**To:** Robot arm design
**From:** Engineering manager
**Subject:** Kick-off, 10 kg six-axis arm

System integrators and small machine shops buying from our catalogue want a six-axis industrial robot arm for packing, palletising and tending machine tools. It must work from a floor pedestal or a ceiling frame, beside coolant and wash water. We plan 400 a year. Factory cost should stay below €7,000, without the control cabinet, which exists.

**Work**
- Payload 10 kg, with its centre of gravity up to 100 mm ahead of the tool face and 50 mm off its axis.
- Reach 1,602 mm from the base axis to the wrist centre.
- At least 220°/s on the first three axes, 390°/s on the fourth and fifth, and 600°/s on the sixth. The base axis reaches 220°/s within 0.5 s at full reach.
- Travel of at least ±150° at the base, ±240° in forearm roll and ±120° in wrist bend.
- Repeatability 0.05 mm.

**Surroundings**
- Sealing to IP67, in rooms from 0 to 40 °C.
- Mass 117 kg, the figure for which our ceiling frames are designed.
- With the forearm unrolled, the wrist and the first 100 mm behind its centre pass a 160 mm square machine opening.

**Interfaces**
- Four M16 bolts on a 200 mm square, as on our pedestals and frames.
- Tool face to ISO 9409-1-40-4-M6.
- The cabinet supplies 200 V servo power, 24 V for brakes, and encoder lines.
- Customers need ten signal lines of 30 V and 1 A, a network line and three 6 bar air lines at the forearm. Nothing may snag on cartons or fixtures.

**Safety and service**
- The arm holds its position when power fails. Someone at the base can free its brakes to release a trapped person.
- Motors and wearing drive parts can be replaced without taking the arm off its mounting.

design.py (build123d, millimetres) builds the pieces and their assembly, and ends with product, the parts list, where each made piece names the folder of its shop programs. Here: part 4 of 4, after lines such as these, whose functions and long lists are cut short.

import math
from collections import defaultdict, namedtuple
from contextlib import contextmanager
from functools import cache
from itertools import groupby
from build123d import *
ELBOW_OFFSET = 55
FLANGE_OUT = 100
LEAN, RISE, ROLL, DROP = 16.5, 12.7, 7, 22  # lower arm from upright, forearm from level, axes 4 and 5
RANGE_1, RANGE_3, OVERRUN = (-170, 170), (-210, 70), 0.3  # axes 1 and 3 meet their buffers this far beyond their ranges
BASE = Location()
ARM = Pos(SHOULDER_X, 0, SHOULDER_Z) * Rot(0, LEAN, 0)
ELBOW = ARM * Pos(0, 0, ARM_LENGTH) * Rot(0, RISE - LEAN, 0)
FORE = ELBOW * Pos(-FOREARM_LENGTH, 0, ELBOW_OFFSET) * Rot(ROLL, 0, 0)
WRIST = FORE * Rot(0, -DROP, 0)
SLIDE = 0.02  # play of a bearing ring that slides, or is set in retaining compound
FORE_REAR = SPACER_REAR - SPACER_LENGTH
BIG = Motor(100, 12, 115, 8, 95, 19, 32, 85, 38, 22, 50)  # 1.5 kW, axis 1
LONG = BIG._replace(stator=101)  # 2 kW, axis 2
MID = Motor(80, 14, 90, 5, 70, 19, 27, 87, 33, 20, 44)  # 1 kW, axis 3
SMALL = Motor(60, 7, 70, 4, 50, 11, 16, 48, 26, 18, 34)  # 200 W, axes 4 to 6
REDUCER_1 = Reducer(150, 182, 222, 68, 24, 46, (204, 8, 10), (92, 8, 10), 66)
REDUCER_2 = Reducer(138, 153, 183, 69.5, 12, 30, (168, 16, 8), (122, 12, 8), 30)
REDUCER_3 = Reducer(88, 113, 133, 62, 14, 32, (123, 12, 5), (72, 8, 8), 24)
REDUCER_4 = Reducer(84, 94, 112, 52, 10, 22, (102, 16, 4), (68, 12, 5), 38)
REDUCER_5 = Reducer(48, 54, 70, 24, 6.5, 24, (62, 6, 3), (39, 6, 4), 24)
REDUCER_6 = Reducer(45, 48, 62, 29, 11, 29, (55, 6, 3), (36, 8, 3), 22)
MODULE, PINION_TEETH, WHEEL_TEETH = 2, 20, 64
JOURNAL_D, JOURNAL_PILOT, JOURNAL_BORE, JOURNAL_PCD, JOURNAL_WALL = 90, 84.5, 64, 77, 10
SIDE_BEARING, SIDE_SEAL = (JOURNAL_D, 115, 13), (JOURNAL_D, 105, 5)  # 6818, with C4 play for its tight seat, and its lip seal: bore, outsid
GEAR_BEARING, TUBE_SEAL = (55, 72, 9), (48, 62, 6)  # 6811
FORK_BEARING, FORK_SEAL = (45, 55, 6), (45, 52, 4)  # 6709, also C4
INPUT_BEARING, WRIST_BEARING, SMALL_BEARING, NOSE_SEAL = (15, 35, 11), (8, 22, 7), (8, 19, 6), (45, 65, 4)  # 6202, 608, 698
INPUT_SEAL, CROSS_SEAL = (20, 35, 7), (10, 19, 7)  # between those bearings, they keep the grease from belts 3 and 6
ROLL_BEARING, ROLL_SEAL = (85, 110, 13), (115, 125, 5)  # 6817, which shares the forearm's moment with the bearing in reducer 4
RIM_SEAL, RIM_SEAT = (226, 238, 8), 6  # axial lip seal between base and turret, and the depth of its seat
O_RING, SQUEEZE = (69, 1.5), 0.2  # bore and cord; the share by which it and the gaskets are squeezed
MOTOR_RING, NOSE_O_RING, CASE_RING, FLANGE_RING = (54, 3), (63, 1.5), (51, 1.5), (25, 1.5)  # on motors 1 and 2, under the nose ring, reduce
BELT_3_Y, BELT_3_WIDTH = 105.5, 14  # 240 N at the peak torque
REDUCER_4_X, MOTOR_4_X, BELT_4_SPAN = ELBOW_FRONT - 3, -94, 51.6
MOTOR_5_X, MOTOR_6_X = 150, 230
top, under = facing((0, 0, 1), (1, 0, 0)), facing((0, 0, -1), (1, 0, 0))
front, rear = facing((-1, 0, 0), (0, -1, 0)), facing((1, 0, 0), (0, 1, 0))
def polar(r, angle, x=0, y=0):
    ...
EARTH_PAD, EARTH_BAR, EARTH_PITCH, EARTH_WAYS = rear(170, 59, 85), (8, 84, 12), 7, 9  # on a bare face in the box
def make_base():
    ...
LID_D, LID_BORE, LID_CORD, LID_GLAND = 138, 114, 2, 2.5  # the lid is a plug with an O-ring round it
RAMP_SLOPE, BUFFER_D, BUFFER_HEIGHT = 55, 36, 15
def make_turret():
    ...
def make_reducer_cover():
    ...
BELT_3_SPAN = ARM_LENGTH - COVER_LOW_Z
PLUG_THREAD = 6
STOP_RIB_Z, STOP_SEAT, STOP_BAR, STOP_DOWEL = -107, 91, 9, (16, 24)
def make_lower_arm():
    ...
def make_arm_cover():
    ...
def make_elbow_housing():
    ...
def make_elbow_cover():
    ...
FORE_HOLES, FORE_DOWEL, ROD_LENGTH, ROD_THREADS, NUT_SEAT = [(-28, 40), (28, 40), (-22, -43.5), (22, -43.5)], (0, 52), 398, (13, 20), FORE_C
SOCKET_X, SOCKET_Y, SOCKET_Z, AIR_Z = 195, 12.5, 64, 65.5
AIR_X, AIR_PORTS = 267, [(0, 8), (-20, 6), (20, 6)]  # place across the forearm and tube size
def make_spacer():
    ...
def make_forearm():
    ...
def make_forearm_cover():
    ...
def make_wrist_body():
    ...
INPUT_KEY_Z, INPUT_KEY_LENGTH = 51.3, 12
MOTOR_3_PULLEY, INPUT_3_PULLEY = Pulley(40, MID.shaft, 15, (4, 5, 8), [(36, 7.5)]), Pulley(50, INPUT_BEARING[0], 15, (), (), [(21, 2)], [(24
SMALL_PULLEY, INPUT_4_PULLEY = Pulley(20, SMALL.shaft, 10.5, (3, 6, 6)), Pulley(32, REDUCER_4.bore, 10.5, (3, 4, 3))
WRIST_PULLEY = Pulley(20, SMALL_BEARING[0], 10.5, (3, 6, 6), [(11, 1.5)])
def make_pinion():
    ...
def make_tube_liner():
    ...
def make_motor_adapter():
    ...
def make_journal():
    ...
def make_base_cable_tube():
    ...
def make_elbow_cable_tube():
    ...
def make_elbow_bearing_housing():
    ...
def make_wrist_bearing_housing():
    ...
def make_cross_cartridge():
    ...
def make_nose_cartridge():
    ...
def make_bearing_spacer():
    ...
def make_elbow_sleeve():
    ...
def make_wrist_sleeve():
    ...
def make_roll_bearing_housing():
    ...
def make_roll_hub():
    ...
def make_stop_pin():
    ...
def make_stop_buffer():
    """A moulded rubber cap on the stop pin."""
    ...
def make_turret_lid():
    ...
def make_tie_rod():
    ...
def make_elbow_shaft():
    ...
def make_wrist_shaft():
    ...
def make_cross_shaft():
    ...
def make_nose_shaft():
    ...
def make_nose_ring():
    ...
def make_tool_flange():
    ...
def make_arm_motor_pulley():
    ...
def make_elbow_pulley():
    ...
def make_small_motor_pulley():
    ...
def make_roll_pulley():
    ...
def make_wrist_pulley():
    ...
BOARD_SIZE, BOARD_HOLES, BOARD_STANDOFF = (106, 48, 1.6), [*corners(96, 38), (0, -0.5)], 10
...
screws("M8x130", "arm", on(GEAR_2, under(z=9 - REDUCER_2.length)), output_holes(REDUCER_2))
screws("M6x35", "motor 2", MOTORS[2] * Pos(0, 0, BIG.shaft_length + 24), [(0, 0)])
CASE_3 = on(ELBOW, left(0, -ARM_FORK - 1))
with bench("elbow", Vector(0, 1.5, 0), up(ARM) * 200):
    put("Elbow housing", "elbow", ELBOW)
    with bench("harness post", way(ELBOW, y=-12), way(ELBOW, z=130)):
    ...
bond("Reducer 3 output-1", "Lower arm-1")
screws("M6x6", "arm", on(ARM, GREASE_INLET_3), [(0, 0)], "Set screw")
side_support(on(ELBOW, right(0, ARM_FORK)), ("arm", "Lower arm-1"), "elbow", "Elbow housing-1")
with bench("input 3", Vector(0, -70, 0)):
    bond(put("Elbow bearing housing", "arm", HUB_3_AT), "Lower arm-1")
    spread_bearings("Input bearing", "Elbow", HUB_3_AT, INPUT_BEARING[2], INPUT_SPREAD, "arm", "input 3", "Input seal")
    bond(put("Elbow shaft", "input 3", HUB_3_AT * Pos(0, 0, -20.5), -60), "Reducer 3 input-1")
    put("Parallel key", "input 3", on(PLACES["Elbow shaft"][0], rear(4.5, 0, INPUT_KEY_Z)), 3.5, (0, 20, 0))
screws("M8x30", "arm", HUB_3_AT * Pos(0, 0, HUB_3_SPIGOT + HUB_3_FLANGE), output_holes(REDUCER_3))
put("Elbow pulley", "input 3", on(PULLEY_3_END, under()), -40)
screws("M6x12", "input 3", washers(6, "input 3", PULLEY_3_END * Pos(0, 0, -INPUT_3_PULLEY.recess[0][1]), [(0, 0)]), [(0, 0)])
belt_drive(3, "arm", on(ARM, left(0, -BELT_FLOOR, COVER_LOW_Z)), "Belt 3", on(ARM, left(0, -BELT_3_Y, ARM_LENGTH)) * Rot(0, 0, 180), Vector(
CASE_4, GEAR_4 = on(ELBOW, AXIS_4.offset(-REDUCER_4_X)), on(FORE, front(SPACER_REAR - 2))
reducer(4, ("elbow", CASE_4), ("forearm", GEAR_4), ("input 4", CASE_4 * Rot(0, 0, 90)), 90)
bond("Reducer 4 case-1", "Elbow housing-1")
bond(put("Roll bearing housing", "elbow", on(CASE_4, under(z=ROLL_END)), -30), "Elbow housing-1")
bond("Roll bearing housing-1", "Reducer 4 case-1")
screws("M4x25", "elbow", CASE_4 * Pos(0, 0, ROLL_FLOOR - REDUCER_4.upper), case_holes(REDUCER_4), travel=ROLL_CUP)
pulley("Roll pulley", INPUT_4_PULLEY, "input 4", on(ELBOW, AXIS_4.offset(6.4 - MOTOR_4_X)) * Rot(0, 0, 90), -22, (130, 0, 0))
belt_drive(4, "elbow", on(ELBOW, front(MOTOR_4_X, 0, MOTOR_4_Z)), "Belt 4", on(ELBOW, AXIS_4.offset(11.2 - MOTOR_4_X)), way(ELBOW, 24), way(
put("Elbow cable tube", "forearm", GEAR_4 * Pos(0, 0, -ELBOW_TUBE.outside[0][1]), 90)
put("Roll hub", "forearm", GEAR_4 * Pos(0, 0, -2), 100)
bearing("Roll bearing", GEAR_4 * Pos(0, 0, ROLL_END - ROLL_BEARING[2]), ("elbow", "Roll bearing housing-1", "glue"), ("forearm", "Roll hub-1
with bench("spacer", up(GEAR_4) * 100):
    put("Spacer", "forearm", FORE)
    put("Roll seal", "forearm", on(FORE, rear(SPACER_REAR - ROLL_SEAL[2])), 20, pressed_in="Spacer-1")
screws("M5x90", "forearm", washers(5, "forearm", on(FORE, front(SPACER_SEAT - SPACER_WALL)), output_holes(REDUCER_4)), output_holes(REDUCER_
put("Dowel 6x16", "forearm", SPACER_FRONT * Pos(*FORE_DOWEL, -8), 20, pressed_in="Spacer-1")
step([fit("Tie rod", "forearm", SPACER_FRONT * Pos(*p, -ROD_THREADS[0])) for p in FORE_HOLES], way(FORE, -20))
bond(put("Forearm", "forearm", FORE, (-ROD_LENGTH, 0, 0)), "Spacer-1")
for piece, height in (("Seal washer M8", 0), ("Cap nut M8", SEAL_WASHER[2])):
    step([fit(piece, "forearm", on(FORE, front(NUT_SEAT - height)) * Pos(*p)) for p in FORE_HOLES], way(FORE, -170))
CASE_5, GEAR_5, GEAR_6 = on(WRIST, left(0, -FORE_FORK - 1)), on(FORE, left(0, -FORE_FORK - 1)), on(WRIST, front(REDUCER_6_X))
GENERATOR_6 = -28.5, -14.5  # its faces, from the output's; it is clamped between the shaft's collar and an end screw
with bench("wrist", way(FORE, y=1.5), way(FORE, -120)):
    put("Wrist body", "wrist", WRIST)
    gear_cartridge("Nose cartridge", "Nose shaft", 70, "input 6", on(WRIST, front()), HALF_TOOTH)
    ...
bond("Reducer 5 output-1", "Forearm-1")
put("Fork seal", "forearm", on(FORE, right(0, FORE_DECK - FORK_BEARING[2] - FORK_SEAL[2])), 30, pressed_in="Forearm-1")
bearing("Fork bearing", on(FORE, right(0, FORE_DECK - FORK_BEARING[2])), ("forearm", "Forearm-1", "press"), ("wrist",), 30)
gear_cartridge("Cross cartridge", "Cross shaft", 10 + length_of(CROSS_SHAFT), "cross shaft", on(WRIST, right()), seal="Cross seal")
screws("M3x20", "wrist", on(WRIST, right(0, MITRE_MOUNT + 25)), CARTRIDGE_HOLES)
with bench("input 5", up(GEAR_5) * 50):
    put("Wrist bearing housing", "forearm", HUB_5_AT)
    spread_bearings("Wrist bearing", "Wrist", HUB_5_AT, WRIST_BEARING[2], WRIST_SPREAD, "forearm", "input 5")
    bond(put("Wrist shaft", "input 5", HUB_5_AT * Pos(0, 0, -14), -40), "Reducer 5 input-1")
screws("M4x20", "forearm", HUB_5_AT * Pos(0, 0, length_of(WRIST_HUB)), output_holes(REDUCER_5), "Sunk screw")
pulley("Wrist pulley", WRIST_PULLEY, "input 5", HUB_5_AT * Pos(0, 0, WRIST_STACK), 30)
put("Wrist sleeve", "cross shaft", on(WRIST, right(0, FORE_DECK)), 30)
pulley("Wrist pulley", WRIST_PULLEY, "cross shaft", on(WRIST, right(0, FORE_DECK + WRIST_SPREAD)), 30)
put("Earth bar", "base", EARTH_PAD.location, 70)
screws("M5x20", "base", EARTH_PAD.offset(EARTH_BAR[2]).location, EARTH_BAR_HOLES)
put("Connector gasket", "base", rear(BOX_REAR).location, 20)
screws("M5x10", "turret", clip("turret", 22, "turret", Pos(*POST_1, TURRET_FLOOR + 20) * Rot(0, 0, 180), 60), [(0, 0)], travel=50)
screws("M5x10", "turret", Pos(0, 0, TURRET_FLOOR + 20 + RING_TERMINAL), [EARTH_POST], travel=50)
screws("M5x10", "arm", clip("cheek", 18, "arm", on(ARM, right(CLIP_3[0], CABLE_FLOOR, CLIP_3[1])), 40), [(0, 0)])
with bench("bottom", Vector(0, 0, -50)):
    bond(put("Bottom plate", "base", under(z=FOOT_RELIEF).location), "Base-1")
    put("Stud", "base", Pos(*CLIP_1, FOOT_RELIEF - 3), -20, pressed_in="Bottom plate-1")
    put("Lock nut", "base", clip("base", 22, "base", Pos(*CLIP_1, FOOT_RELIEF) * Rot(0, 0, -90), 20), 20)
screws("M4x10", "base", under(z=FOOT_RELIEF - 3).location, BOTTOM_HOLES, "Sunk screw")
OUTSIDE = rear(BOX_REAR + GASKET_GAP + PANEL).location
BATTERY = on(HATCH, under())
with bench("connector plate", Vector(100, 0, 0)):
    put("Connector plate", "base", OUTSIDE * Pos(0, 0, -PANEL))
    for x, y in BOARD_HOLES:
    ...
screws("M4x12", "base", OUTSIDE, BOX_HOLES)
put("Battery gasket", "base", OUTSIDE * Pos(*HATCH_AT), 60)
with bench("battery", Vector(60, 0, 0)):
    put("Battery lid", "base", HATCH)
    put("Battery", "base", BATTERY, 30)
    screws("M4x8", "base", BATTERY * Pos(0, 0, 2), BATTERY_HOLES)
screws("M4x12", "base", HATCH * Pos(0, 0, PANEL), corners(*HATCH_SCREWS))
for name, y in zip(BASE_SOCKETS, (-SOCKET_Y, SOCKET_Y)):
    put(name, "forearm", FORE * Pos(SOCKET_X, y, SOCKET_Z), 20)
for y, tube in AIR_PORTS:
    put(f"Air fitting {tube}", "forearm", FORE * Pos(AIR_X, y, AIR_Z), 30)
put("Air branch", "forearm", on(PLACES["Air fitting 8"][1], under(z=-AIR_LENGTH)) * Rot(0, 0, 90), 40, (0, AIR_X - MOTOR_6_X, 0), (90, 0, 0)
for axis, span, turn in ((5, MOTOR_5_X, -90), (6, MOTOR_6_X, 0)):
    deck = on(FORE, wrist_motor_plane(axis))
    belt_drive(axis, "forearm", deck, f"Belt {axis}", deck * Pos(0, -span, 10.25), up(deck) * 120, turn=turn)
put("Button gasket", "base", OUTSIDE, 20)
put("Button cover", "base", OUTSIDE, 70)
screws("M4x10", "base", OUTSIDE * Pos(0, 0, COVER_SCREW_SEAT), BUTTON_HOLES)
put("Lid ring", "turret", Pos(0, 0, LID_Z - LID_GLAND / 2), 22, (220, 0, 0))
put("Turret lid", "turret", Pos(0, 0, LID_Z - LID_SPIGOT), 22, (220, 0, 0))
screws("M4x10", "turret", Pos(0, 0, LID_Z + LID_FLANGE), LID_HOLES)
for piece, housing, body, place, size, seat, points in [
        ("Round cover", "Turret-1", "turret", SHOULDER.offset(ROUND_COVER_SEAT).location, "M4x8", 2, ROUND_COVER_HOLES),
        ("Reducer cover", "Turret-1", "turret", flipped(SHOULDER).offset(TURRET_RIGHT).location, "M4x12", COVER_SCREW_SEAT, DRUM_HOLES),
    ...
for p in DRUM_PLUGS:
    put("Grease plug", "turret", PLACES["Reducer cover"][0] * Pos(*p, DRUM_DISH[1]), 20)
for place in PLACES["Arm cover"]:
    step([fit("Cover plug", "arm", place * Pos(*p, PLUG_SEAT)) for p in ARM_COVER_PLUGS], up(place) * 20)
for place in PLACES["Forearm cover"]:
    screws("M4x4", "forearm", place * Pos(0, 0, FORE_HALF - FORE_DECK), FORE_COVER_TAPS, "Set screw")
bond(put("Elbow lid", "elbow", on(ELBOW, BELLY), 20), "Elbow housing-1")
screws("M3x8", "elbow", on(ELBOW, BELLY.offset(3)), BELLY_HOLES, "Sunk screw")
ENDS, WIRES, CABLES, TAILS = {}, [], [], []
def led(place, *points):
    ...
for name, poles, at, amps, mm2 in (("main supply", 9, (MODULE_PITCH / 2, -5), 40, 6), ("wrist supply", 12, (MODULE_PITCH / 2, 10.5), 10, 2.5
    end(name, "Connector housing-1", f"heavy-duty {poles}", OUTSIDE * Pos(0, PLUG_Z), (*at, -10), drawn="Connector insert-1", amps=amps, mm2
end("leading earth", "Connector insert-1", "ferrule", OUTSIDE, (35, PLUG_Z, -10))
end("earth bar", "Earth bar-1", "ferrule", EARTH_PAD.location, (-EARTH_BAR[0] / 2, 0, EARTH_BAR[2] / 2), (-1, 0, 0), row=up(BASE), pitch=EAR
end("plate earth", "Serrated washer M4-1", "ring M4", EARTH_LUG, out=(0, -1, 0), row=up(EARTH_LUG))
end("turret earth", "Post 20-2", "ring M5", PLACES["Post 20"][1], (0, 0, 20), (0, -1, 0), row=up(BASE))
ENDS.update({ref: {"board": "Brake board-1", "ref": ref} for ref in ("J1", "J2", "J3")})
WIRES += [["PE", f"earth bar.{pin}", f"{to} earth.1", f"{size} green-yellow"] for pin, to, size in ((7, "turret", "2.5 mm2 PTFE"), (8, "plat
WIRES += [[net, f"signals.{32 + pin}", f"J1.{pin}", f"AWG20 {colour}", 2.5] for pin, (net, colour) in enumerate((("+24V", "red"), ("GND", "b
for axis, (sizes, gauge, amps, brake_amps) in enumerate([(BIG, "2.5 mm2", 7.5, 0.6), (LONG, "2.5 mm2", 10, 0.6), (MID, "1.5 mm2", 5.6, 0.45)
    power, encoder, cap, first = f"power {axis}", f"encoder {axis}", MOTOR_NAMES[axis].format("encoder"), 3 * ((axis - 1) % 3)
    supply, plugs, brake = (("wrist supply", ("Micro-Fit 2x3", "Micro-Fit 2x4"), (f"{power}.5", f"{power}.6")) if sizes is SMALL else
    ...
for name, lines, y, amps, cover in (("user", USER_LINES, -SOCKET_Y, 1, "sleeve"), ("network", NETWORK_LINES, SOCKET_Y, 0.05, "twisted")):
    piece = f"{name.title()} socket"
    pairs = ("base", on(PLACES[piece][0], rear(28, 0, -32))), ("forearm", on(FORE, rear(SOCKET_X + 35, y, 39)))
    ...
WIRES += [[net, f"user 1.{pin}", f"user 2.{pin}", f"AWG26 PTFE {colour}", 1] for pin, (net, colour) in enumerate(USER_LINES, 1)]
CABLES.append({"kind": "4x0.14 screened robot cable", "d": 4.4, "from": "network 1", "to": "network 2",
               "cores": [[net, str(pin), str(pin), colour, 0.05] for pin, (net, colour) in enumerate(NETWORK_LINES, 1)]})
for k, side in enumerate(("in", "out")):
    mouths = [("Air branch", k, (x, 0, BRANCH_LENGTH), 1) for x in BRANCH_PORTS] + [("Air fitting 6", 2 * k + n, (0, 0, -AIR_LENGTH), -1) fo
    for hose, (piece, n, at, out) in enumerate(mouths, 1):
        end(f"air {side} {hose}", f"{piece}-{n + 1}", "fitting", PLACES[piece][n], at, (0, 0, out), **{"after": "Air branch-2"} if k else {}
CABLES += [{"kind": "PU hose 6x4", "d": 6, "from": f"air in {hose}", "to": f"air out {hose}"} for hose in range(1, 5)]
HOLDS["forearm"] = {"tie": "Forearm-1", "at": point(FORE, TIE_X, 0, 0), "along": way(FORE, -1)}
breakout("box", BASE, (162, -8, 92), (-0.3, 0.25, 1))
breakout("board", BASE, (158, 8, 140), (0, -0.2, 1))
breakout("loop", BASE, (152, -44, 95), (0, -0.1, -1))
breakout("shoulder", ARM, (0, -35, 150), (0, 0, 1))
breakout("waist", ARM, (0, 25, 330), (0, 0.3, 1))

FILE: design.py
RUNS = [
    *([name, length, "box"] for name, length in (("main supply", 70), ("wrist supply", 62), ("signals", 66), ("leading earth", 76))), ["box", 120, "plate earth"],
    ["box", 190, *led(BASE, (150, 8, 130), (152, -18, 160), (152, -44, 135)), "loop", 180, *led(BASE, (138, -58, 42), (100, -61, 20)), "base"],
    ["turret", 85, "turret earth"], ["loop", 130, *led(BASE, (150, -20, 115), (150, 22, 100)), "earth bar"],
    ["box", 60, "board"], ["board", 65, "J1"], ["board", 50, "J2"], ["board", 55, "J3"],
    ["box", 150, *led(BASE, (165, 25, 135), (180, 48, 128)), "user 1"], ["box", 170, *led(BASE, (165, 25, 135), (184, 50, 115)), "network 1"],
    ["loop", 130, "power 1"], ["loop", 165, *led(BASE, (165, -46, 50), (180, -25, 32), (150, -11, 38)), "encoder 1"],
    *([f"air in {k}", 340, *led(BASE, (160, -52, z + 25), (128, -63, 150), (100, -63, 110), (80, -63, 26)), "base"] for k, (_, z) in enumerate([BASE_AIR[0], *BASE_AIR], 1)),
    ["base", 560, *led(BASE, (-25, -58, 20), (-66, -22, 36), (-58, 34, 54), (-16, 54, 74), (8, 26, 108), (0, 2, 160), (0, 0, 280)), "turret"],
    ["turret", 362, *led(BASE, (-10, -95, 324), (-45, -130, 395), (-72, -148, 465)), *led(ARM, (6, -112, 8), (0, -75, 5)), "barrel"],
    {"via": ["barrel", 112, "shoulder", 200, "waist", 221, *led(ARM, (0, 62, 420), (0, 91, 485)), "cheek"], "cover": "ties"},
    *({"via": ["shoulder", length, *led(ARM, (52, -35, 72), (x, -35, 30)), f"{plug} 2"], "cover": "ties"} for plug, x, length in (("power", 78, 212), ("encoder", 68, 190))),
    ["waist", 100, "power 3"], ["waist", 105, "encoder 3"],
    {"via": ["cheek", 445, *led(ARM, (5, 106, 600), (6, 106, 670), (-6, 75, 698)),
             *led(ELBOW, (-14, 40, -10), (8, 16, -28), (40, 12, -20), (52, 12, 12), (38, 12, 45), (5, 10, 55)), "elbow"], "cover": "braid"},
    *(["elbow", 155, *led(ELBOW, (-62, -8, 60), (-50, -42, 78), (-20, -50, 98)), f"{plug} 4"] for plug in ("power", "encoder")),
    # A greased coil in the spacer gives axis 4 the length for its twist.
    {"via": ["elbow", 795, *led(ELBOW, (-84, 0, ELBOW_OFFSET), (-180, 0, ELBOW_OFFSET)), point(FORE, 565, 2, -8),
             *led(FORE, *((541 - 4 * k, *polar(48 if 0 < k < 7 else 30, 70 * k)) for k in range(8))), point(FORE, 480, -12, 0), "forearm"], "cover": "braid"},
    *(["forearm", length, f"air out {k}"] for k, length in enumerate((76, 76, 90, 90), 1)),
    {"via": ["forearm", 105, *led(FORE, (280, -20, 18)), "user 2"], "cover": "sleeve"},
    ["forearm", 105, *led(FORE, (280, 20, 18)), "network 2"],
    *({"via": ["forearm", length, *led(FORE, (285, 28, -22), (230, 33, -42)), f"{plug} 5"], "cover": "ties"} for plug, length in (("power", 205), ("encoder", 220))),
    ["forearm", 85, "power 6"], ["forearm", 85, "encoder 6"],
]
HARNESSES = [
    {"name": "Battery", "after": "Battery-1",
     "ends": {"cells": {"on": "Battery-1", "by": "lead", "at": point(BATTERY, 0, 18, 17), "out": up(BATTERY)}, "J4": {"board": "Brake board-1", "ref": "J4"}},
     "runs": [["cells", 140, "J4"]], "wires": [["CELL1", "cells.1", "J4.1", "AWG24 red", 0.01], ["BAT-", "cells.2", "J4.2", "AWG24 black", 0.01]]},
    {"name": "Arm", "after": "Connector gasket-1", "ends": ENDS, "holds": HOLDS, "runs": RUNS, "wires": WIRES, "cables": CABLES},
    *TAILS,
]

# ---------------------------------------------------------------- Bill of materials
WHITE, BLACK = "#f0f0ee paint", "#161616 paint"
MADE = [
    ("ductile iron", BLACK, ["Base"]),
    # The foundry delivers all A356 in temper T6.
    ("aluminium A356", WHITE, ["Turret", "Reducer cover", "Lower arm", "Arm cover", "Elbow housing", "Elbow cover", "Spacer", "Forearm", "Forearm cover", "Wrist body"]),
    ("aluminium 5052-H32", BLACK, ["Connector plate", "Button cover", "Battery lid"]),
    ("aluminium 5052-H32", WHITE, ["Barrel lid", "Elbow lid", "Round cover"]),
    ("aluminium 6061-T6", WHITE, ["Nose ring", "Turret lid"]),
    ("aluminium 7075-T6", "aluminium", ["Motor adapter", "Arm motor pulley", "Elbow pulley", "Small motor pulley", "Roll pulley", "Wrist pulley", "Nose cartridge", "Bearing spacer", "Roll hub"]),
    ("steel C45", "blackened steel", ["Base cable tube", "Elbow bearing housing", "Wrist bearing housing", "Elbow sleeve", "Wrist sleeve"]),
    ("stainless steel 420", "stainless steel", ["Journal", "Cross cartridge", "Roll bearing housing"]),
    ("steel C45", "zinc steel", ["Stop pin", "Elbow stop"]),
    ("alloy steel 42CrMo4", "zinc steel", ["Tie rod"]),
    ("alloy steel 42CrMo4", "blackened steel", ["Pinion", "Elbow shaft", "Wrist shaft", "Cross shaft", "Nose shaft", "Tool flange"]),
    ("mild steel S235", "zinc steel", ["Arm motor plate", "Small motor plate"]),
    ("mild steel S235", BLACK, ["Bottom plate"]),
    ("acetal (POM)", "white plastic", ["Elbow cable tube", "Tube liner"]),
    ("rubber NBR", "black rubber", ["Connector gasket", "Button gasket", "Battery gasket", "Stop buffer", "Elbow buffer"]),
    ("FR4", "green plastic", ["Brake board"]),
]
PIECES = {name: {"folder": name.lower().replace(" ", "_"), "material": material, "finish": finish} for material, finish, names in MADE for name in names}
PIECES["Tie rod"]["threads"] = [thread(under(), (0, 0), 8, ROD_THREADS[0], True), thread(top(z=ROD_LENGTH), (0, 0), 8, ROD_THREADS[1], True)]
PIECES["Spacer"]["threads"] = [thread(front(FORE_REAR), p, 8, 15) for p in FORE_HOLES]


def buy(name, article, material="steel", finish="steel", **words):
    PIECES[name] = {"bought": article, "material": material, "finish": finish, **words}


for name in PLACES:
    kind, _, size = name.rpartition(" ")
    if standard := {"Screw": "ISO4762", "Sunk screw": "ISO10642", "Set screw": "ISO4026"}.get(kind):
        PIECES[name] = {"bought": f"{standard} {size}", "finish": "zinc steel" if size[:3] in ("M3x", "M4x", "M10") else "blackened steel"}
for name, article in (("Grease plug", "ISO4026 M10x10"), ("Stud", "STUD M5x15"), ("Lock nut", "ISO7040 M5"), ("Cap nut M8", "DIN1587 M8"),
                      *((f"Washer M{d}", f"ISO7089 M{d}") for d in (5, 10)), *((f"Dowel {size}", f"ISO2338 {size}") for size in ("10x20", "6x16"))):
    PIECES[name] = {"bought": article}
for name, ring in (("Tube ring", O_RING), ("Lid ring", (LID_BORE, LID_CORD)), ("Motor ring", MOTOR_RING), ("Nose O-ring", NOSE_O_RING), ("Case ring", CASE_RING), ("Flange ring", FLANGE_RING)):
    PIECES[name] = {"bought": "ORING {}x{}".format(*ring)}
# Motors and reducers have catalogue frames and ratings, but are built to the maker's order, with short shafts and their own bolt circles
for watts, torque, rpm, sizes, grams in ((1500, 4.77, 5000, BIG, (3100, 1150, 1000, 150)), (2000, 6.37, 5000, LONG, (3800, 1400, 1000, 150)),
                                         (1000, 3.18, 5000, MID, (2050, 820, 700, 100)), (200, 0.64, 6500, SMALL, (640, 240, 360, 60))):
    for part, mass, finish in zip(("stator", "rotor", "brake", "encoder"), grams, ("black paint", "steel", "dark grey paint", "black plastic")):
        buy(f"{watts} W motor {part}", f"AC servo motor 200 V {watts} W, {torque} Nm, to {rpm} rpm, frame {sizes.side}, with shaft seal, 24 V brake and absolute encoder", finish=finish, grams=mass)
    if sizes in (BIG, LONG):
        PIECES[f"{watts} W motor rotor"]["threads"] = [thread(top(z=sizes.shaft_length), (0, 0), 6, 14)]
for axis, (sizes, article, grams) in enumerate([
        (REDUCER_1, "hollow cycloidal reducer 50C, ratio 32.54, 490 Nm, with centre gear and output seal", (6400, 7000, 1400)),
        (REDUCER_2, "cycloidal reducer 60N, ratio 121, 600 Nm, with through-bolted output and its seal", (3100, 5800, 200)),
        (REDUCER_3, "cycloidal reducer 25N, ratio 81, 245 Nm, with output seal", (1500, 2200, 130)),
        (REDUCER_4, "hollow strain wave reducer size 25, ratio 50, 51 Nm, greased and sealed, with crossed roller bearing for 258 Nm", (720, 1200, 180)),
        (REDUCER_5, "flat strain wave reducer size 20, ratio 80, 24 Nm, greased and sealed, with crossed roller bearing", (290, 230, 50)),
        (REDUCER_6, "flat strain wave reducer size 17, ratio 50, 11 Nm, with crossed roller bearing", (200, 220, 40))], 1):
    for part, mass in zip(("case", "output", "input"), grams):
        buy(f"Reducer {axis} {part}", article, grams=mass)
    PIECES[f"Reducer {axis} output"]["threads"] = output_threads(sizes) if axis != 2 else []
for ring, share in (("inner", 0.35), ("outer", 0.65)):
    for name, number in (("Input", 6202), ("Wrist", 608), ("Small", 698)):
        PIECES[f"{name} bearing {ring} ring"] = {"bought": f"BEARING {number}"}
    for name, number, grams in (("Gear", "6811-2RS", 83), ("Side", "6818-2RS C4", 280), ("Fork", "6709-2RS C4", 25), ("Roll", "6817-2RS", 270)):
        buy(f"{name} bearing {ring} ring", f"ball bearing {number}", grams=round(grams * share))
for name, sizes in (("Tube", TUBE_SEAL), ("Side", SIDE_SEAL), ("Fork", FORK_SEAL), ("Nose", NOSE_SEAL), ("Input", INPUT_SEAL), ("Cross", CROSS_SEAL), ("Roll", ROLL_SEAL)):
    buy(f"{name} seal", "radial lip seal {} x {} x {}".format(*sizes), "rubber NBR", "black rubber")
buy("Rim seal", "axial lip seal {} x {} x {}".format(*RIM_SEAL), "rubber NBR", "black rubber")
buy("Seal washer M8", "bonded seal {} x {} x {}, steel with an NBR lip".format(*SEAL_WASHER), finish="zinc steel")
buy("Serrated washer M4", "serrated lock washer DIN 6798 A 4.3", finish="zinc steel")
buy("Stop dowel", "hardened dowel pin ISO 8734 {} x {}".format(*STOP_DOWEL))
buy("Standoff", f"blind self-clinching standoff M3 x {BOARD_STANDOFF}", finish="zinc steel", threads=[thread(top(z=BOARD_STANDOFF), (0, 0), 3, 6)])
buy("Earth bar", f"earth bar with {EARTH_WAYS} screw terminals, 0.25 to 10 mm2", "brass", "brass")
for axis, size in ((3, f"685-5M-{BELT_3_WIDTH}"), (4, "235-5M-7"), (5, "400-5M-8"), (6, "560-5M-8")):
    buy(f"Belt {axis}", f"timing belt HTD {size}", "rubber CR", "black rubber")
for bore in (18, 22):
    buy(f"Clip {bore}", f"rubber-lined cable clip DIN 3016, {bore} mm", finish="zinc steel", grams=12)
buy("Post 20", "hexagon spacer M5 x 20, male and female", finish="zinc steel", threads=[thread(top(), (0, 0), 5, 8, True), thread(top(z=20), (0, 0), 5, 10)])
buy("Post 40", "hexagon spacer M5 x 40, female at both ends", finish="zinc steel", threads=[thread(face, (0, 0), 5, 10) for face in (under(), top(z=40))])
for d in (4, 6):
    buy(f"Washer M{d}", f"large washer ISO 7093 M{d}", finish="zinc steel")
buy("Parallel key", f"parallel key DIN 6885 A 5 x 5 x {INPUT_KEY_LENGTH}")
for tube in (6, 8):
    buy(f"Air fitting {tube}", f"push-in bulkhead union for {tube} mm tube, M14 x 1, with O-ring", "brass", "chrome", threads=[thread(top(), (0, 0), 14, AIR_LENGTH, True, 1)])
buy("Air branch", "plug-in Y reducer, 8 mm stem to two 6 mm tubes", "acetal (POM)", "black plastic")
buy("Tie mount", "screw-on cable tie mount, M5", finish="zinc steel", grams=10)
buy("Grommet", f"sleeve grommet for a {JOURNAL_BORE} mm hole", "rubber NBR", "black rubber")
buy("Mitre gear", "hardened mitre gear, module 1.25, 20 teeth, bore 8", threads=[thread(rear(9, 0, MITRE_SCREW_Z), (0, 0), 4, 5)])
buy("Arm buffer", f"domed stop buffer {BUFFER_D} x {BUFFER_HEIGHT} with M8 stud", finish="#dcdcda plastic", grams=35, threads=[thread(top(), (0, 0), 8, 10, True)])
buy("Relief valve", "enclosure relief valve IP67, opens at 0.1 bar, M20 x 1.5", "aluminium", BLACK, grams=20, threads=[thread(top(), (0, 0), 20, 8, True, 1.5)])
buy("Cover plug", f"blanking plug M12 x 1.5 x {PLUG_THREAD}", finish=WHITE, threads=[thread(top(), (0, 0), 12, PLUG_THREAD, True, 1.5)])
buy("Purge fitting", "push-in bulkhead check valve for 6 mm tube, M14 x 1, with O-ring", "brass", "chrome", threads=[thread(top(), (0, 0), 14, AIR_LENGTH, True, 1)])
for name, poles in (("User socket", "12-pole"), ("Network socket", "4-pole D-coded screened")):
    buy(name, f"{poles} panel socket with solder cups, 30 V 1.5 A, M16 x 1.5, with O-ring", "brass", "chrome", grams=25, threads=[thread(top(), (0, 0), 16, SOCKET_LENGTH, True, 1.5)])
for part, material, finish, grams in (("housing", "aluminium", BLACK, 190), ("insert", "PC", "grey plastic", 90)):
    buy(f"Connector {part}", "modular heavy-duty bulkhead connector 16B with lever and gasket: leading PE, 9 x 40 A and 12 x 10 A at 400 V, 36 x 4 A at 32 V",
        material, finish, grams=grams)
buy("Battery", "encoder battery pack 3.6 V 5.2 Ah, two ER14505 primary cells, fused, with leads", "ABS", "blue plastic", grams=48)


def copies(name, piece):
    return [place * piece for place in PLACES[name]]


def hinge(name, fixed, moving, place, limits=None, drawn=0):
    """About the z of place. limits count from the axis's zero, and it is drawn at that angle."""
    joint = {"name": name, "type": "hinge", "on": fixed, "moves": moving, "at": place.position, "axis": up(place)}
    return {**joint, "range": [limit - drawn for limit in limits]} if limits else joint


def pose(seconds, *angles):
    return {"move": {f"axis {k}": angle for k, angle in enumerate(angles, 1)}, "seconds": seconds}

if __name__ == "__main__":
    assembly = Compound(children=[
        *copies("Base", make_base()),  # Base
        *copies("Tube seal", make_lip_seal(TUBE_SEAL)),  # Tube seal
        *copies("Gear bearing outer ring", make_outer_ring(GEAR_BEARING)),  # Gear bearing outer ring
        *copies("Gear bearing inner ring", make_inner_ring(GEAR_BEARING)),  # Gear bearing inner ring
        *copies("Reducer 1 case", make_reducer_case(REDUCER_1)),  # Reducer 1 case
        *copies("Reducer 1 output", make_reducer_output(REDUCER_1)),  # Reducer 1 output
        *copies("Reducer 1 input", make_centre_gear()),  # Reducer 1 input
        *copies("1500 W motor stator", make_stator(BIG)),  # 1500 W motor stator
        *copies("1500 W motor rotor", make_rotor(BIG)),  # 1500 W motor rotor
        *copies("1500 W motor brake", make_brake(BIG)),  # 1500 W motor brake
        *copies("1500 W motor encoder", make_encoder(BIG)),  # 1500 W motor encoder
        *copies("2000 W motor stator", make_stator(LONG)),  # 2000 W motor stator
        *copies("2000 W motor rotor", make_rotor(LONG)),  # 2000 W motor rotor
        *copies("2000 W motor brake", make_brake(LONG)),  # 2000 W motor brake
        *copies("2000 W motor encoder", make_encoder(LONG)),  # 2000 W motor encoder
        *copies("Pinion", make_pinion()),  # Pinion
        *copies("Grease plug", make_set_screw(10, 10)),  # Grease plug
        *copies("Motor ring", make_o_ring(*MOTOR_RING)),  # Motor ring
        *copies("Stop pin", make_stop_pin()),  # Stop pin
        *copies("Stop buffer", make_stop_buffer()),  # Stop buffer
        *copies("Rim seal", make_rim_seal()),  # Rim seal
        *copies("Arm buffer", make_arm_buffer()),  # Arm buffer
        *copies("Elbow buffer", make_elbow_buffer()),  # Elbow buffer
        *copies("Elbow stop", make_elbow_stop()),  # Elbow stop
        *copies("Stop dowel", make_dowel(*STOP_DOWEL)),  # Stop dowel
        *copies("Relief valve", make_relief_valve()),  # Relief valve
        *copies("Tube ring", make_o_ring(*O_RING)),  # Tube ring
        *copies("Base cable tube", make_base_cable_tube()),  # Base cable tube
        *copies("Tube liner", make_tube_liner()),  # Tube liner
        *copies("Turret", make_turret()),  # Turret
        *copies("Post 20", make_post(20)),  # Post 20
        *copies("Lower arm", make_lower_arm()),  # Lower arm
        *copies("Tie mount", make_tie_mount()),  # Tie mount
        *copies("Side seal", make_lip_seal(SIDE_SEAL)),  # Side seal
        *copies("Side bearing outer ring", make_outer_ring(SIDE_BEARING)),  # Side bearing outer ring
        *copies("Side bearing inner ring", make_inner_ring(SIDE_BEARING)),  # Side bearing inner ring
        *copies("Journal", make_journal()),  # Journal
        *copies("Grommet", make_grommet()),  # Grommet
        *copies("Motor adapter", make_motor_adapter()),  # Motor adapter
        *copies("Reducer 2 case", make_reducer_case(REDUCER_2)),  # Reducer 2 case
        *copies("Reducer 2 output", make_reducer_output(REDUCER_2)),  # Reducer 2 output
        *copies("Reducer 2 input", make_shoulder_sun()),  # Reducer 2 input
        *copies("Elbow housing", make_elbow_housing()),  # Elbow housing
        *copies("Post 40", make_pillar(40)),  # Post 40
        *copies("Reducer 3 case", make_reducer_case(REDUCER_3)),  # Reducer 3 case
        *copies("Reducer 3 output", make_reducer_output(REDUCER_3)),  # Reducer 3 output
        *copies("Reducer 3 input", make_reducer_input(REDUCER_3, -58, -12, 12)),  # Reducer 3 input
        *copies("Elbow bearing housing", make_elbow_bearing_housing()),  # Elbow bearing housing
        *copies("Input bearing outer ring", make_outer_ring(INPUT_BEARING)),  # Input bearing outer ring
        *copies("Input bearing inner ring", make_inner_ring(INPUT_BEARING)),  # Input bearing inner ring
        *copies("Elbow shaft", make_elbow_shaft()),  # Elbow shaft
        *copies("Elbow sleeve", make_elbow_sleeve()),  # Elbow sleeve
        *copies("Input seal", make_lip_seal(INPUT_SEAL, SLIDE)),  # Input seal
        *copies("Parallel key", make_parallel_key()),  # Parallel key
        *copies("Elbow pulley", make_elbow_pulley()),  # Elbow pulley
        *copies("Arm motor plate", make_arm_motor_plate()),  # Arm motor plate
        *copies("1000 W motor stator", make_stator(MID)),  # 1000 W motor stator
        *copies("1000 W motor rotor", make_rotor(MID)),  # 1000 W motor rotor
        *copies("1000 W motor brake", make_brake(MID)),  # 1000 W motor brake
        *copies("1000 W motor encoder", make_encoder(MID)),  # 1000 W motor encoder
        *copies("Arm motor pulley", make_arm_motor_pulley()),  # Arm motor pulley
        *copies("Belt 3", make_belt(MOTOR_3_PULLEY, INPUT_3_PULLEY, BELT_3_SPAN, BELT_3_WIDTH)),  # Belt 3
        *copies("Reducer 4 case", make_reducer_case(REDUCER_4)),  # Reducer 4 case
        *copies("Reducer 4 output", make_reducer_output(REDUCER_4)),  # Reducer 4 output
        *copies("Reducer 4 input", make_hollow_generator()),  # Reducer 4 input
        *copies("Roll pulley", make_roll_pulley()),  # Roll pulley
        *copies("Small motor plate", make_small_motor_plate()),  # Small motor plate
        *copies("200 W motor stator", make_stator(SMALL)),  # 200 W motor stator
        *copies("200 W motor rotor", make_rotor(SMALL)),  # 200 W motor rotor
        *copies("200 W motor brake", make_brake(SMALL)),  # 200 W motor brake
        *copies("200 W motor encoder", make_encoder(SMALL)),  # 200 W motor encoder
        *copies("Small motor pulley", make_small_motor_pulley()),  # Small motor pulley
        *copies("Belt 4", make_belt(SMALL_PULLEY, INPUT_4_PULLEY, BELT_4_SPAN, 7)),  # Belt 4
        *copies("Elbow cable tube", make_elbow_cable_tube()),  # Elbow cable tube
        *copies("Roll bearing housing", make_roll_bearing_housing()),  # Roll bearing housing
        *copies("Roll hub", make_roll_hub()),  # Roll hub
        *copies("Roll bearing outer ring", make_outer_ring(ROLL_BEARING)),  # Roll bearing outer ring
        *copies("Roll bearing inner ring", make_inner_ring(ROLL_BEARING)),  # Roll bearing inner ring
        *copies("Roll seal", make_lip_seal(ROLL_SEAL)),  # Roll seal
        *copies("Spacer", make_spacer()),  # Spacer
        *copies("Forearm", make_forearm()),  # Forearm
        *copies("Tie rod", make_tie_rod()),  # Tie rod
        *copies("Seal washer M8", make_ring(*SEAL_WASHER)),  # Seal washer M8
        *copies("Cap nut M8", make_cap_nut()),  # Cap nut M8
        *copies("Wrist body", make_wrist_body()),  # Wrist body
        *copies("Nose cartridge", make_nose_cartridge()),  # Nose cartridge
        *copies("Small bearing outer ring", make_outer_ring(SMALL_BEARING)),  # Small bearing outer ring
        *copies("Small bearing inner ring", make_inner_ring(SMALL_BEARING)),  # Small bearing inner ring
        *copies("Bearing spacer", make_bearing_spacer()),  # Bearing spacer
        *copies("Nose shaft", make_nose_shaft()),  # Nose shaft
        *copies("Mitre gear", make_mitre_gear()),  # Mitre gear
        *copies("Reducer 6 case", make_reducer_case(REDUCER_6)),  # Reducer 6 case
        *copies("Reducer 6 output", make_reducer_output(REDUCER_6)),  # Reducer 6 output
        *copies("Reducer 6 input", make_reducer_input(REDUCER_6, *GENERATOR_6, 8)),  # Reducer 6 input
        *copies("Nose ring", make_nose_ring()),  # Nose ring
        *copies("Nose seal", make_lip_seal(NOSE_SEAL)),  # Nose seal
        *copies("Nose O-ring", make_o_ring(*NOSE_O_RING)),  # Nose O-ring
        *copies("Flange ring", make_o_ring(*FLANGE_RING)),  # Flange ring
        *copies("Case ring", make_o_ring(*CASE_RING)),  # Case ring
        *copies("Tool flange", make_tool_flange()),  # Tool flange
        *copies("Reducer 5 case", make_reducer_case(REDUCER_5)),  # Reducer 5 case
        *copies("Reducer 5 output", make_reducer_output(REDUCER_5)),  # Reducer 5 output
        *copies("Reducer 5 input", make_reducer_input(REDUCER_5, -21, -6, 6)),  # Reducer 5 input
        *copies("Fork seal", make_lip_seal(FORK_SEAL)),  # Fork seal
        *copies("Fork bearing outer ring", make_outer_ring(FORK_BEARING)),  # Fork bearing outer ring
        *copies("Fork bearing inner ring", make_inner_ring(FORK_BEARING)),  # Fork bearing inner ring
        *copies("Cross cartridge", make_cross_cartridge()),  # Cross cartridge
        *copies("Cross shaft", make_cross_shaft()),  # Cross shaft
        *copies("Cross seal", make_lip_seal(CROSS_SEAL, SLIDE)),  # Cross seal
        *copies("Wrist bearing housing", make_wrist_bearing_housing()),  # Wrist bearing housing
        *copies("Wrist bearing outer ring", make_outer_ring(WRIST_BEARING)),  # Wrist bearing outer ring
        *copies("Wrist bearing inner ring", make_inner_ring(WRIST_BEARING)),  # Wrist bearing inner ring
        *copies("Wrist sleeve", make_wrist_sleeve()),  # Wrist sleeve
        *copies("Wrist shaft", make_wrist_shaft()),  # Wrist shaft
        *copies("Wrist pulley", make_wrist_pulley()),  # Wrist pulley
        *copies("Earth bar", make_earth_bar()),  # Earth bar
        *copies("Connector gasket", make_connector_gasket()),  # Connector gasket
        *copies("Clip 22", make_clip(22)),  # Clip 22
        *copies("Clip 18", make_clip(18)),  # Clip 18
        *copies("Bottom plate", make_bottom_plate()),  # Bottom plate
        *copies("Stud", make_stud()),  # Stud
        *copies("Lock nut", make_lock_nut()),  # Lock nut
        *copies("Connector plate", make_connector_plate()),  # Connector plate
        *copies("Standoff", make_standoff()),  # Standoff
        *copies("Connector housing", make_connector_housing()),  # Connector housing
        *copies("Connector insert", make_connector_insert()),  # Connector insert
        *copies("User socket", make_panel_socket()),  # User socket
        *copies("Network socket", make_panel_socket()),  # Network socket
        *copies("Purge fitting", make_air_fitting(6)),  # Purge fitting
        *copies("Air fitting 8", make_air_fitting(8)),  # Air fitting 8
        *copies("Air fitting 6", make_air_fitting(6)),  # Air fitting 6
        *copies("Air branch", make_air_branch()),  # Air branch
        *copies("Brake board", make_brake_board()),  # Brake board
        *copies("Battery", make_battery()),  # Battery
        *copies("Battery gasket", make_battery_gasket()),  # Battery gasket
        *copies("Battery lid", make_battery_lid()),  # Battery lid
        *copies("Belt 5", make_belt(SMALL_PULLEY, WRIST_PULLEY, MOTOR_5_X, 8)),  # Belt 5
        *copies("Belt 6", make_belt(SMALL_PULLEY, WRIST_PULLEY, MOTOR_6_X, 8)),  # Belt 6
        *copies("Button gasket", make_button_gasket()),  # Button gasket
        *copies("Button cover", make_button_cover()),  # Button cover
        *copies("Turret lid", make_turret_lid()),  # Turret lid
        *copies("Lid ring", make_o_ring(LID_BORE, LID_CORD)),  # Lid ring
        *copies("Barrel lid", make_barrel_lid()),  # Barrel lid
        *copies("Round cover", make_round_cover()),  # Round cover
        *copies("Reducer cover", make_reducer_cover()),  # Reducer cover
        *copies("Elbow cover", make_elbow_cover()),  # Elbow cover
        *copies("Arm cover", make_arm_cover()),  # Arm cover
        *copies("Forearm cover", make_forearm_cover()),  # Forearm cover
        *copies("Cover plug", make_cover_plug()),  # Cover plug
        *copies("Elbow lid", make_elbow_lid()),  # Elbow lid
        *copies("Screw M10x40", make_cap_screw(10, 40)),  # Screw M10x40
        *copies("Set screw M4x5", make_set_screw(4, 5)),  # Set screw M4x5
        *copies("Screw M8x20", make_cap_screw(8, 20)),  # Screw M8x20
        *copies("Screw M10x35", make_cap_screw(10, 35)),  # Screw M10x35
        *copies("Set screw M6x6", make_set_screw(6, 6)),  # Set screw M6x6
        *copies("Screw M5x10", make_cap_screw(5, 10)),  # Screw M5x10
        *copies("Screw M5x25", make_cap_screw(5, 25)),  # Screw M5x25
        *copies("Screw M8x35", make_cap_screw(8, 35)),  # Screw M8x35
        *copies("Screw M8x130", make_cap_screw(8, 130)),  # Screw M8x130
        *copies("Screw M6x35", make_cap_screw(6, 35)),  # Screw M6x35
        *copies("Screw M5x30", make_cap_screw(5, 30)),  # Screw M5x30
        *copies("Screw M8x30", make_cap_screw(8, 30)),  # Screw M8x30
        *copies("Screw M5x12", make_cap_screw(5, 12)),  # Screw M5x12
        *copies("Screw M6x12", make_cap_screw(6, 12)),  # Screw M6x12
        *copies("Set screw M3x3", make_set_screw(3, 3)),  # Set screw M3x3
        *copies("Set screw M3x4", make_set_screw(3, 4)),  # Set screw M3x4
        *copies("Set screw M3x6", make_set_screw(3, 6)),  # Set screw M3x6
        *copies("Screw M5x14", make_cap_screw(5, 14)),  # Screw M5x14
        *copies("Screw M5x16", make_cap_screw(5, 16)),  # Screw M5x16
        *copies("Screw M4x25", make_cap_screw(4, 25)),  # Screw M4x25
        *copies("Screw M5x90", make_cap_screw(5, 90)),  # Screw M5x90
        *copies("Screw M8x25", make_cap_screw(8, 25)),  # Screw M8x25
        *copies("Screw M4x10", make_cap_screw(4, 10)),  # Screw M4x10
        *copies("Set screw M4x8", make_set_screw(4, 8)),  # Set screw M4x8
        *copies("Screw M4x12", make_cap_screw(4, 12)),  # Screw M4x12
        *copies("Screw M5x20", make_cap_screw(5, 20)),  # Screw M5x20
        *copies("Screw M3x30", make_cap_screw(3, 30)),  # Screw M3x30
        *copies("Screw M3x12", make_cap_screw(3, 12)),  # Screw M3x12
        *copies("Screw M3x25", make_cap_screw(3, 25)),  # Screw M3x25
        *copies("Screw M3x20", make_cap_screw(3, 20)),  # Screw M3x20
        *copies("Sunk screw M4x20", make_sunk_screw(4, 20)),  # Sunk screw M4x20
        *copies("Sunk screw M4x10", make_sunk_screw(4, 10)),  # Sunk screw M4x10
        *copies("Screw M3x6", make_cap_screw(3, 6)),  # Screw M3x6
        *copies("Screw M4x6", make_cap_screw(4, 6)),  # Screw M4x6
        *copies("Screw M4x8", make_cap_screw(4, 8)),  # Screw M4x8
        *copies("Set screw M4x4", make_set_screw(4, 4)),  # Set screw M4x4
        *copies("Sunk screw M3x8", make_sunk_screw(3, 8)),  # Sunk screw M3x8
        *copies("Washer M4", make_washer(4)),  # Washer M4
        *copies("Washer M5", make_washer(5)),  # Washer M5
        *copies("Washer M6", make_washer(6)),  # Washer M6
        *copies("Serrated washer M4", make_ring(*SERRATED_WASHER)),  # Serrated washer M4
        *copies("Washer M10", make_washer(10)),  # Washer M10
        *copies("Dowel 10x20", make_dowel(10, 20)),  # Dowel 10x20
        *copies("Dowel 6x16", make_dowel(6, 16)),  # Dowel 6x16
    ])

    product = {
        "name": "Six-axis industrial robot arm, 10 kg, 1602 mm",
        "yearly": 400,
        "pieces": PIECES,
        "bodies": BODIES,
        "joins": JOINS,
        # Ranges are the controller's. Axes 1 to 3 meet their buffers just beyond.
        "joints": [
            hinge("axis 1", "base", "turret", TABLE, RANGE_1),
            hinge("axis 2", "turret", "arm", CASE_2, (-105, 145), -LEAN),
            hinge("axis 3", "arm", "elbow", CASE_3, RANGE_3, LEAN - RISE),
            hinge("axis 4", "elbow", "forearm", CASE_4, (-270, 270), -ROLL),
            hinge("axis 5", "forearm", "wrist", CASE_5, (-135, 135), DROP),
            hinge("axis 6", "wrist", "flange", GEAR_6, (-360, 360)),
            *(hinge(f"input {axis}", body, f"input {axis}", PLACES[f"Reducer {axis} input"][0]) for axis, body in ((1, "base"), (3, "arm"), (4, "elbow"), (5, "forearm"), (6, "wrist"))),
            hinge("cross shaft", "wrist", "cross shaft", PLACES["Cross cartridge"][0]),
            *(hinge(f"motor {axis}", body, f"motor {axis}", MOTORS[axis]) for axis, body in enumerate(("base", "arm", "arm", "elbow", "forearm", "forearm"), 1)),
        ],

        "couples": [
            *({"follows": "motor 2" if axis == 2 else f"input {axis}", "drive": f"axis {axis}", "ratio": ratio, "unit": True,
               "between": [f"Reducer {axis} input-1", f"Reducer {axis} {'case' if axis in (3, 5) else 'output'}-1"]}
              for axis, ratio in enumerate((-32.54, -120, -80, -50, 81, -50), 1)),
            {"follows": "motor 1", "drive": "input 1", "ratio": -WHEEL_TEETH / PINION_TEETH, "between": ["Pinion-1", "Reducer 1 input-1"]},
            {"follows": "cross shaft", "drive": "input 6", "ratio": -1, "between": ["Mitre gear-2", "Mitre gear-1"]},
            {"follows": "motor 3", "drive": "input 3", "between": ["Arm motor pulley-1", "Elbow pulley-1"], "belt": "Belt 3-1"},
            {"follows": "motor 4", "drive": "input 4", "between": ["Small motor pulley-1", "Roll pulley-1"], "belt": "Belt 4-1"},
            {"follows": "motor 5", "drive": "input 5", "between": ["Small motor pulley-2", "Wrist pulley-1"], "belt": "Belt 5-1"},
            {"follows": "motor 6", "drive": "cross shaft", "between": ["Small motor pulley-3", "Wrist pulley-2"], "belt": "Belt 6-1"},
        ],
        # Each torque is the motor's through its gearing (80% for cycloidal, 70% for strain wave), or the reducer's own rating where that is lower.
        "drives": [{"joint": f"axis {axis}", "by": [MOTOR_NAMES[axis].format(part) for part in ("stator", "rotor")], "rated": rated, "peak": peak, "speed": speed, "brake": True,
                    **({"with": "axis 5"} if axis == 6 else {})}
                   for axis, (rated, peak, speed) in enumerate(((390, 1190, 245), (600, 1500, 245), (245, 612, 290), (35, 98, 435), (24, 51, 450), (11, 23, 705)), 1)],
        "tools": [{"on": "Tool flange-1", "at": point(WRIST, -FLANGE_OUT, 0, 0), "payload_kg": 10}],
        "harnesses": HARNESSES,
        "order": ORDER,
        "show": [pose(1.3, -70, 45, 5, 0, 31, 0), pose(0.7, -70, 66, 9, 0, 6, 90), pose(0.7, -70, 35, -5, 0, 51, 90), pose(1.6, 105, 35, -25, 90, 40, -90),
                 pose(1, 105, 72, -15, 0, 24, -180), pose(1.3, 0, 0, 0, 0, 0, 0)],
        "stands": False,
        "mounted": ["Base-1"],
        "spec": {"grams": 117000, "ip": 67, "mates": [["Tool flange-1", "PCD 40"]],
                 "flows": [{"of": "air", "bar": 6, "in": point(OUTSIDE, *at), "out": point(FORE, AIR_X, y, AIR_Z), "bore": 4} for at, (y, _) in zip(BASE_AIR, AIR_PORTS)]},
    }
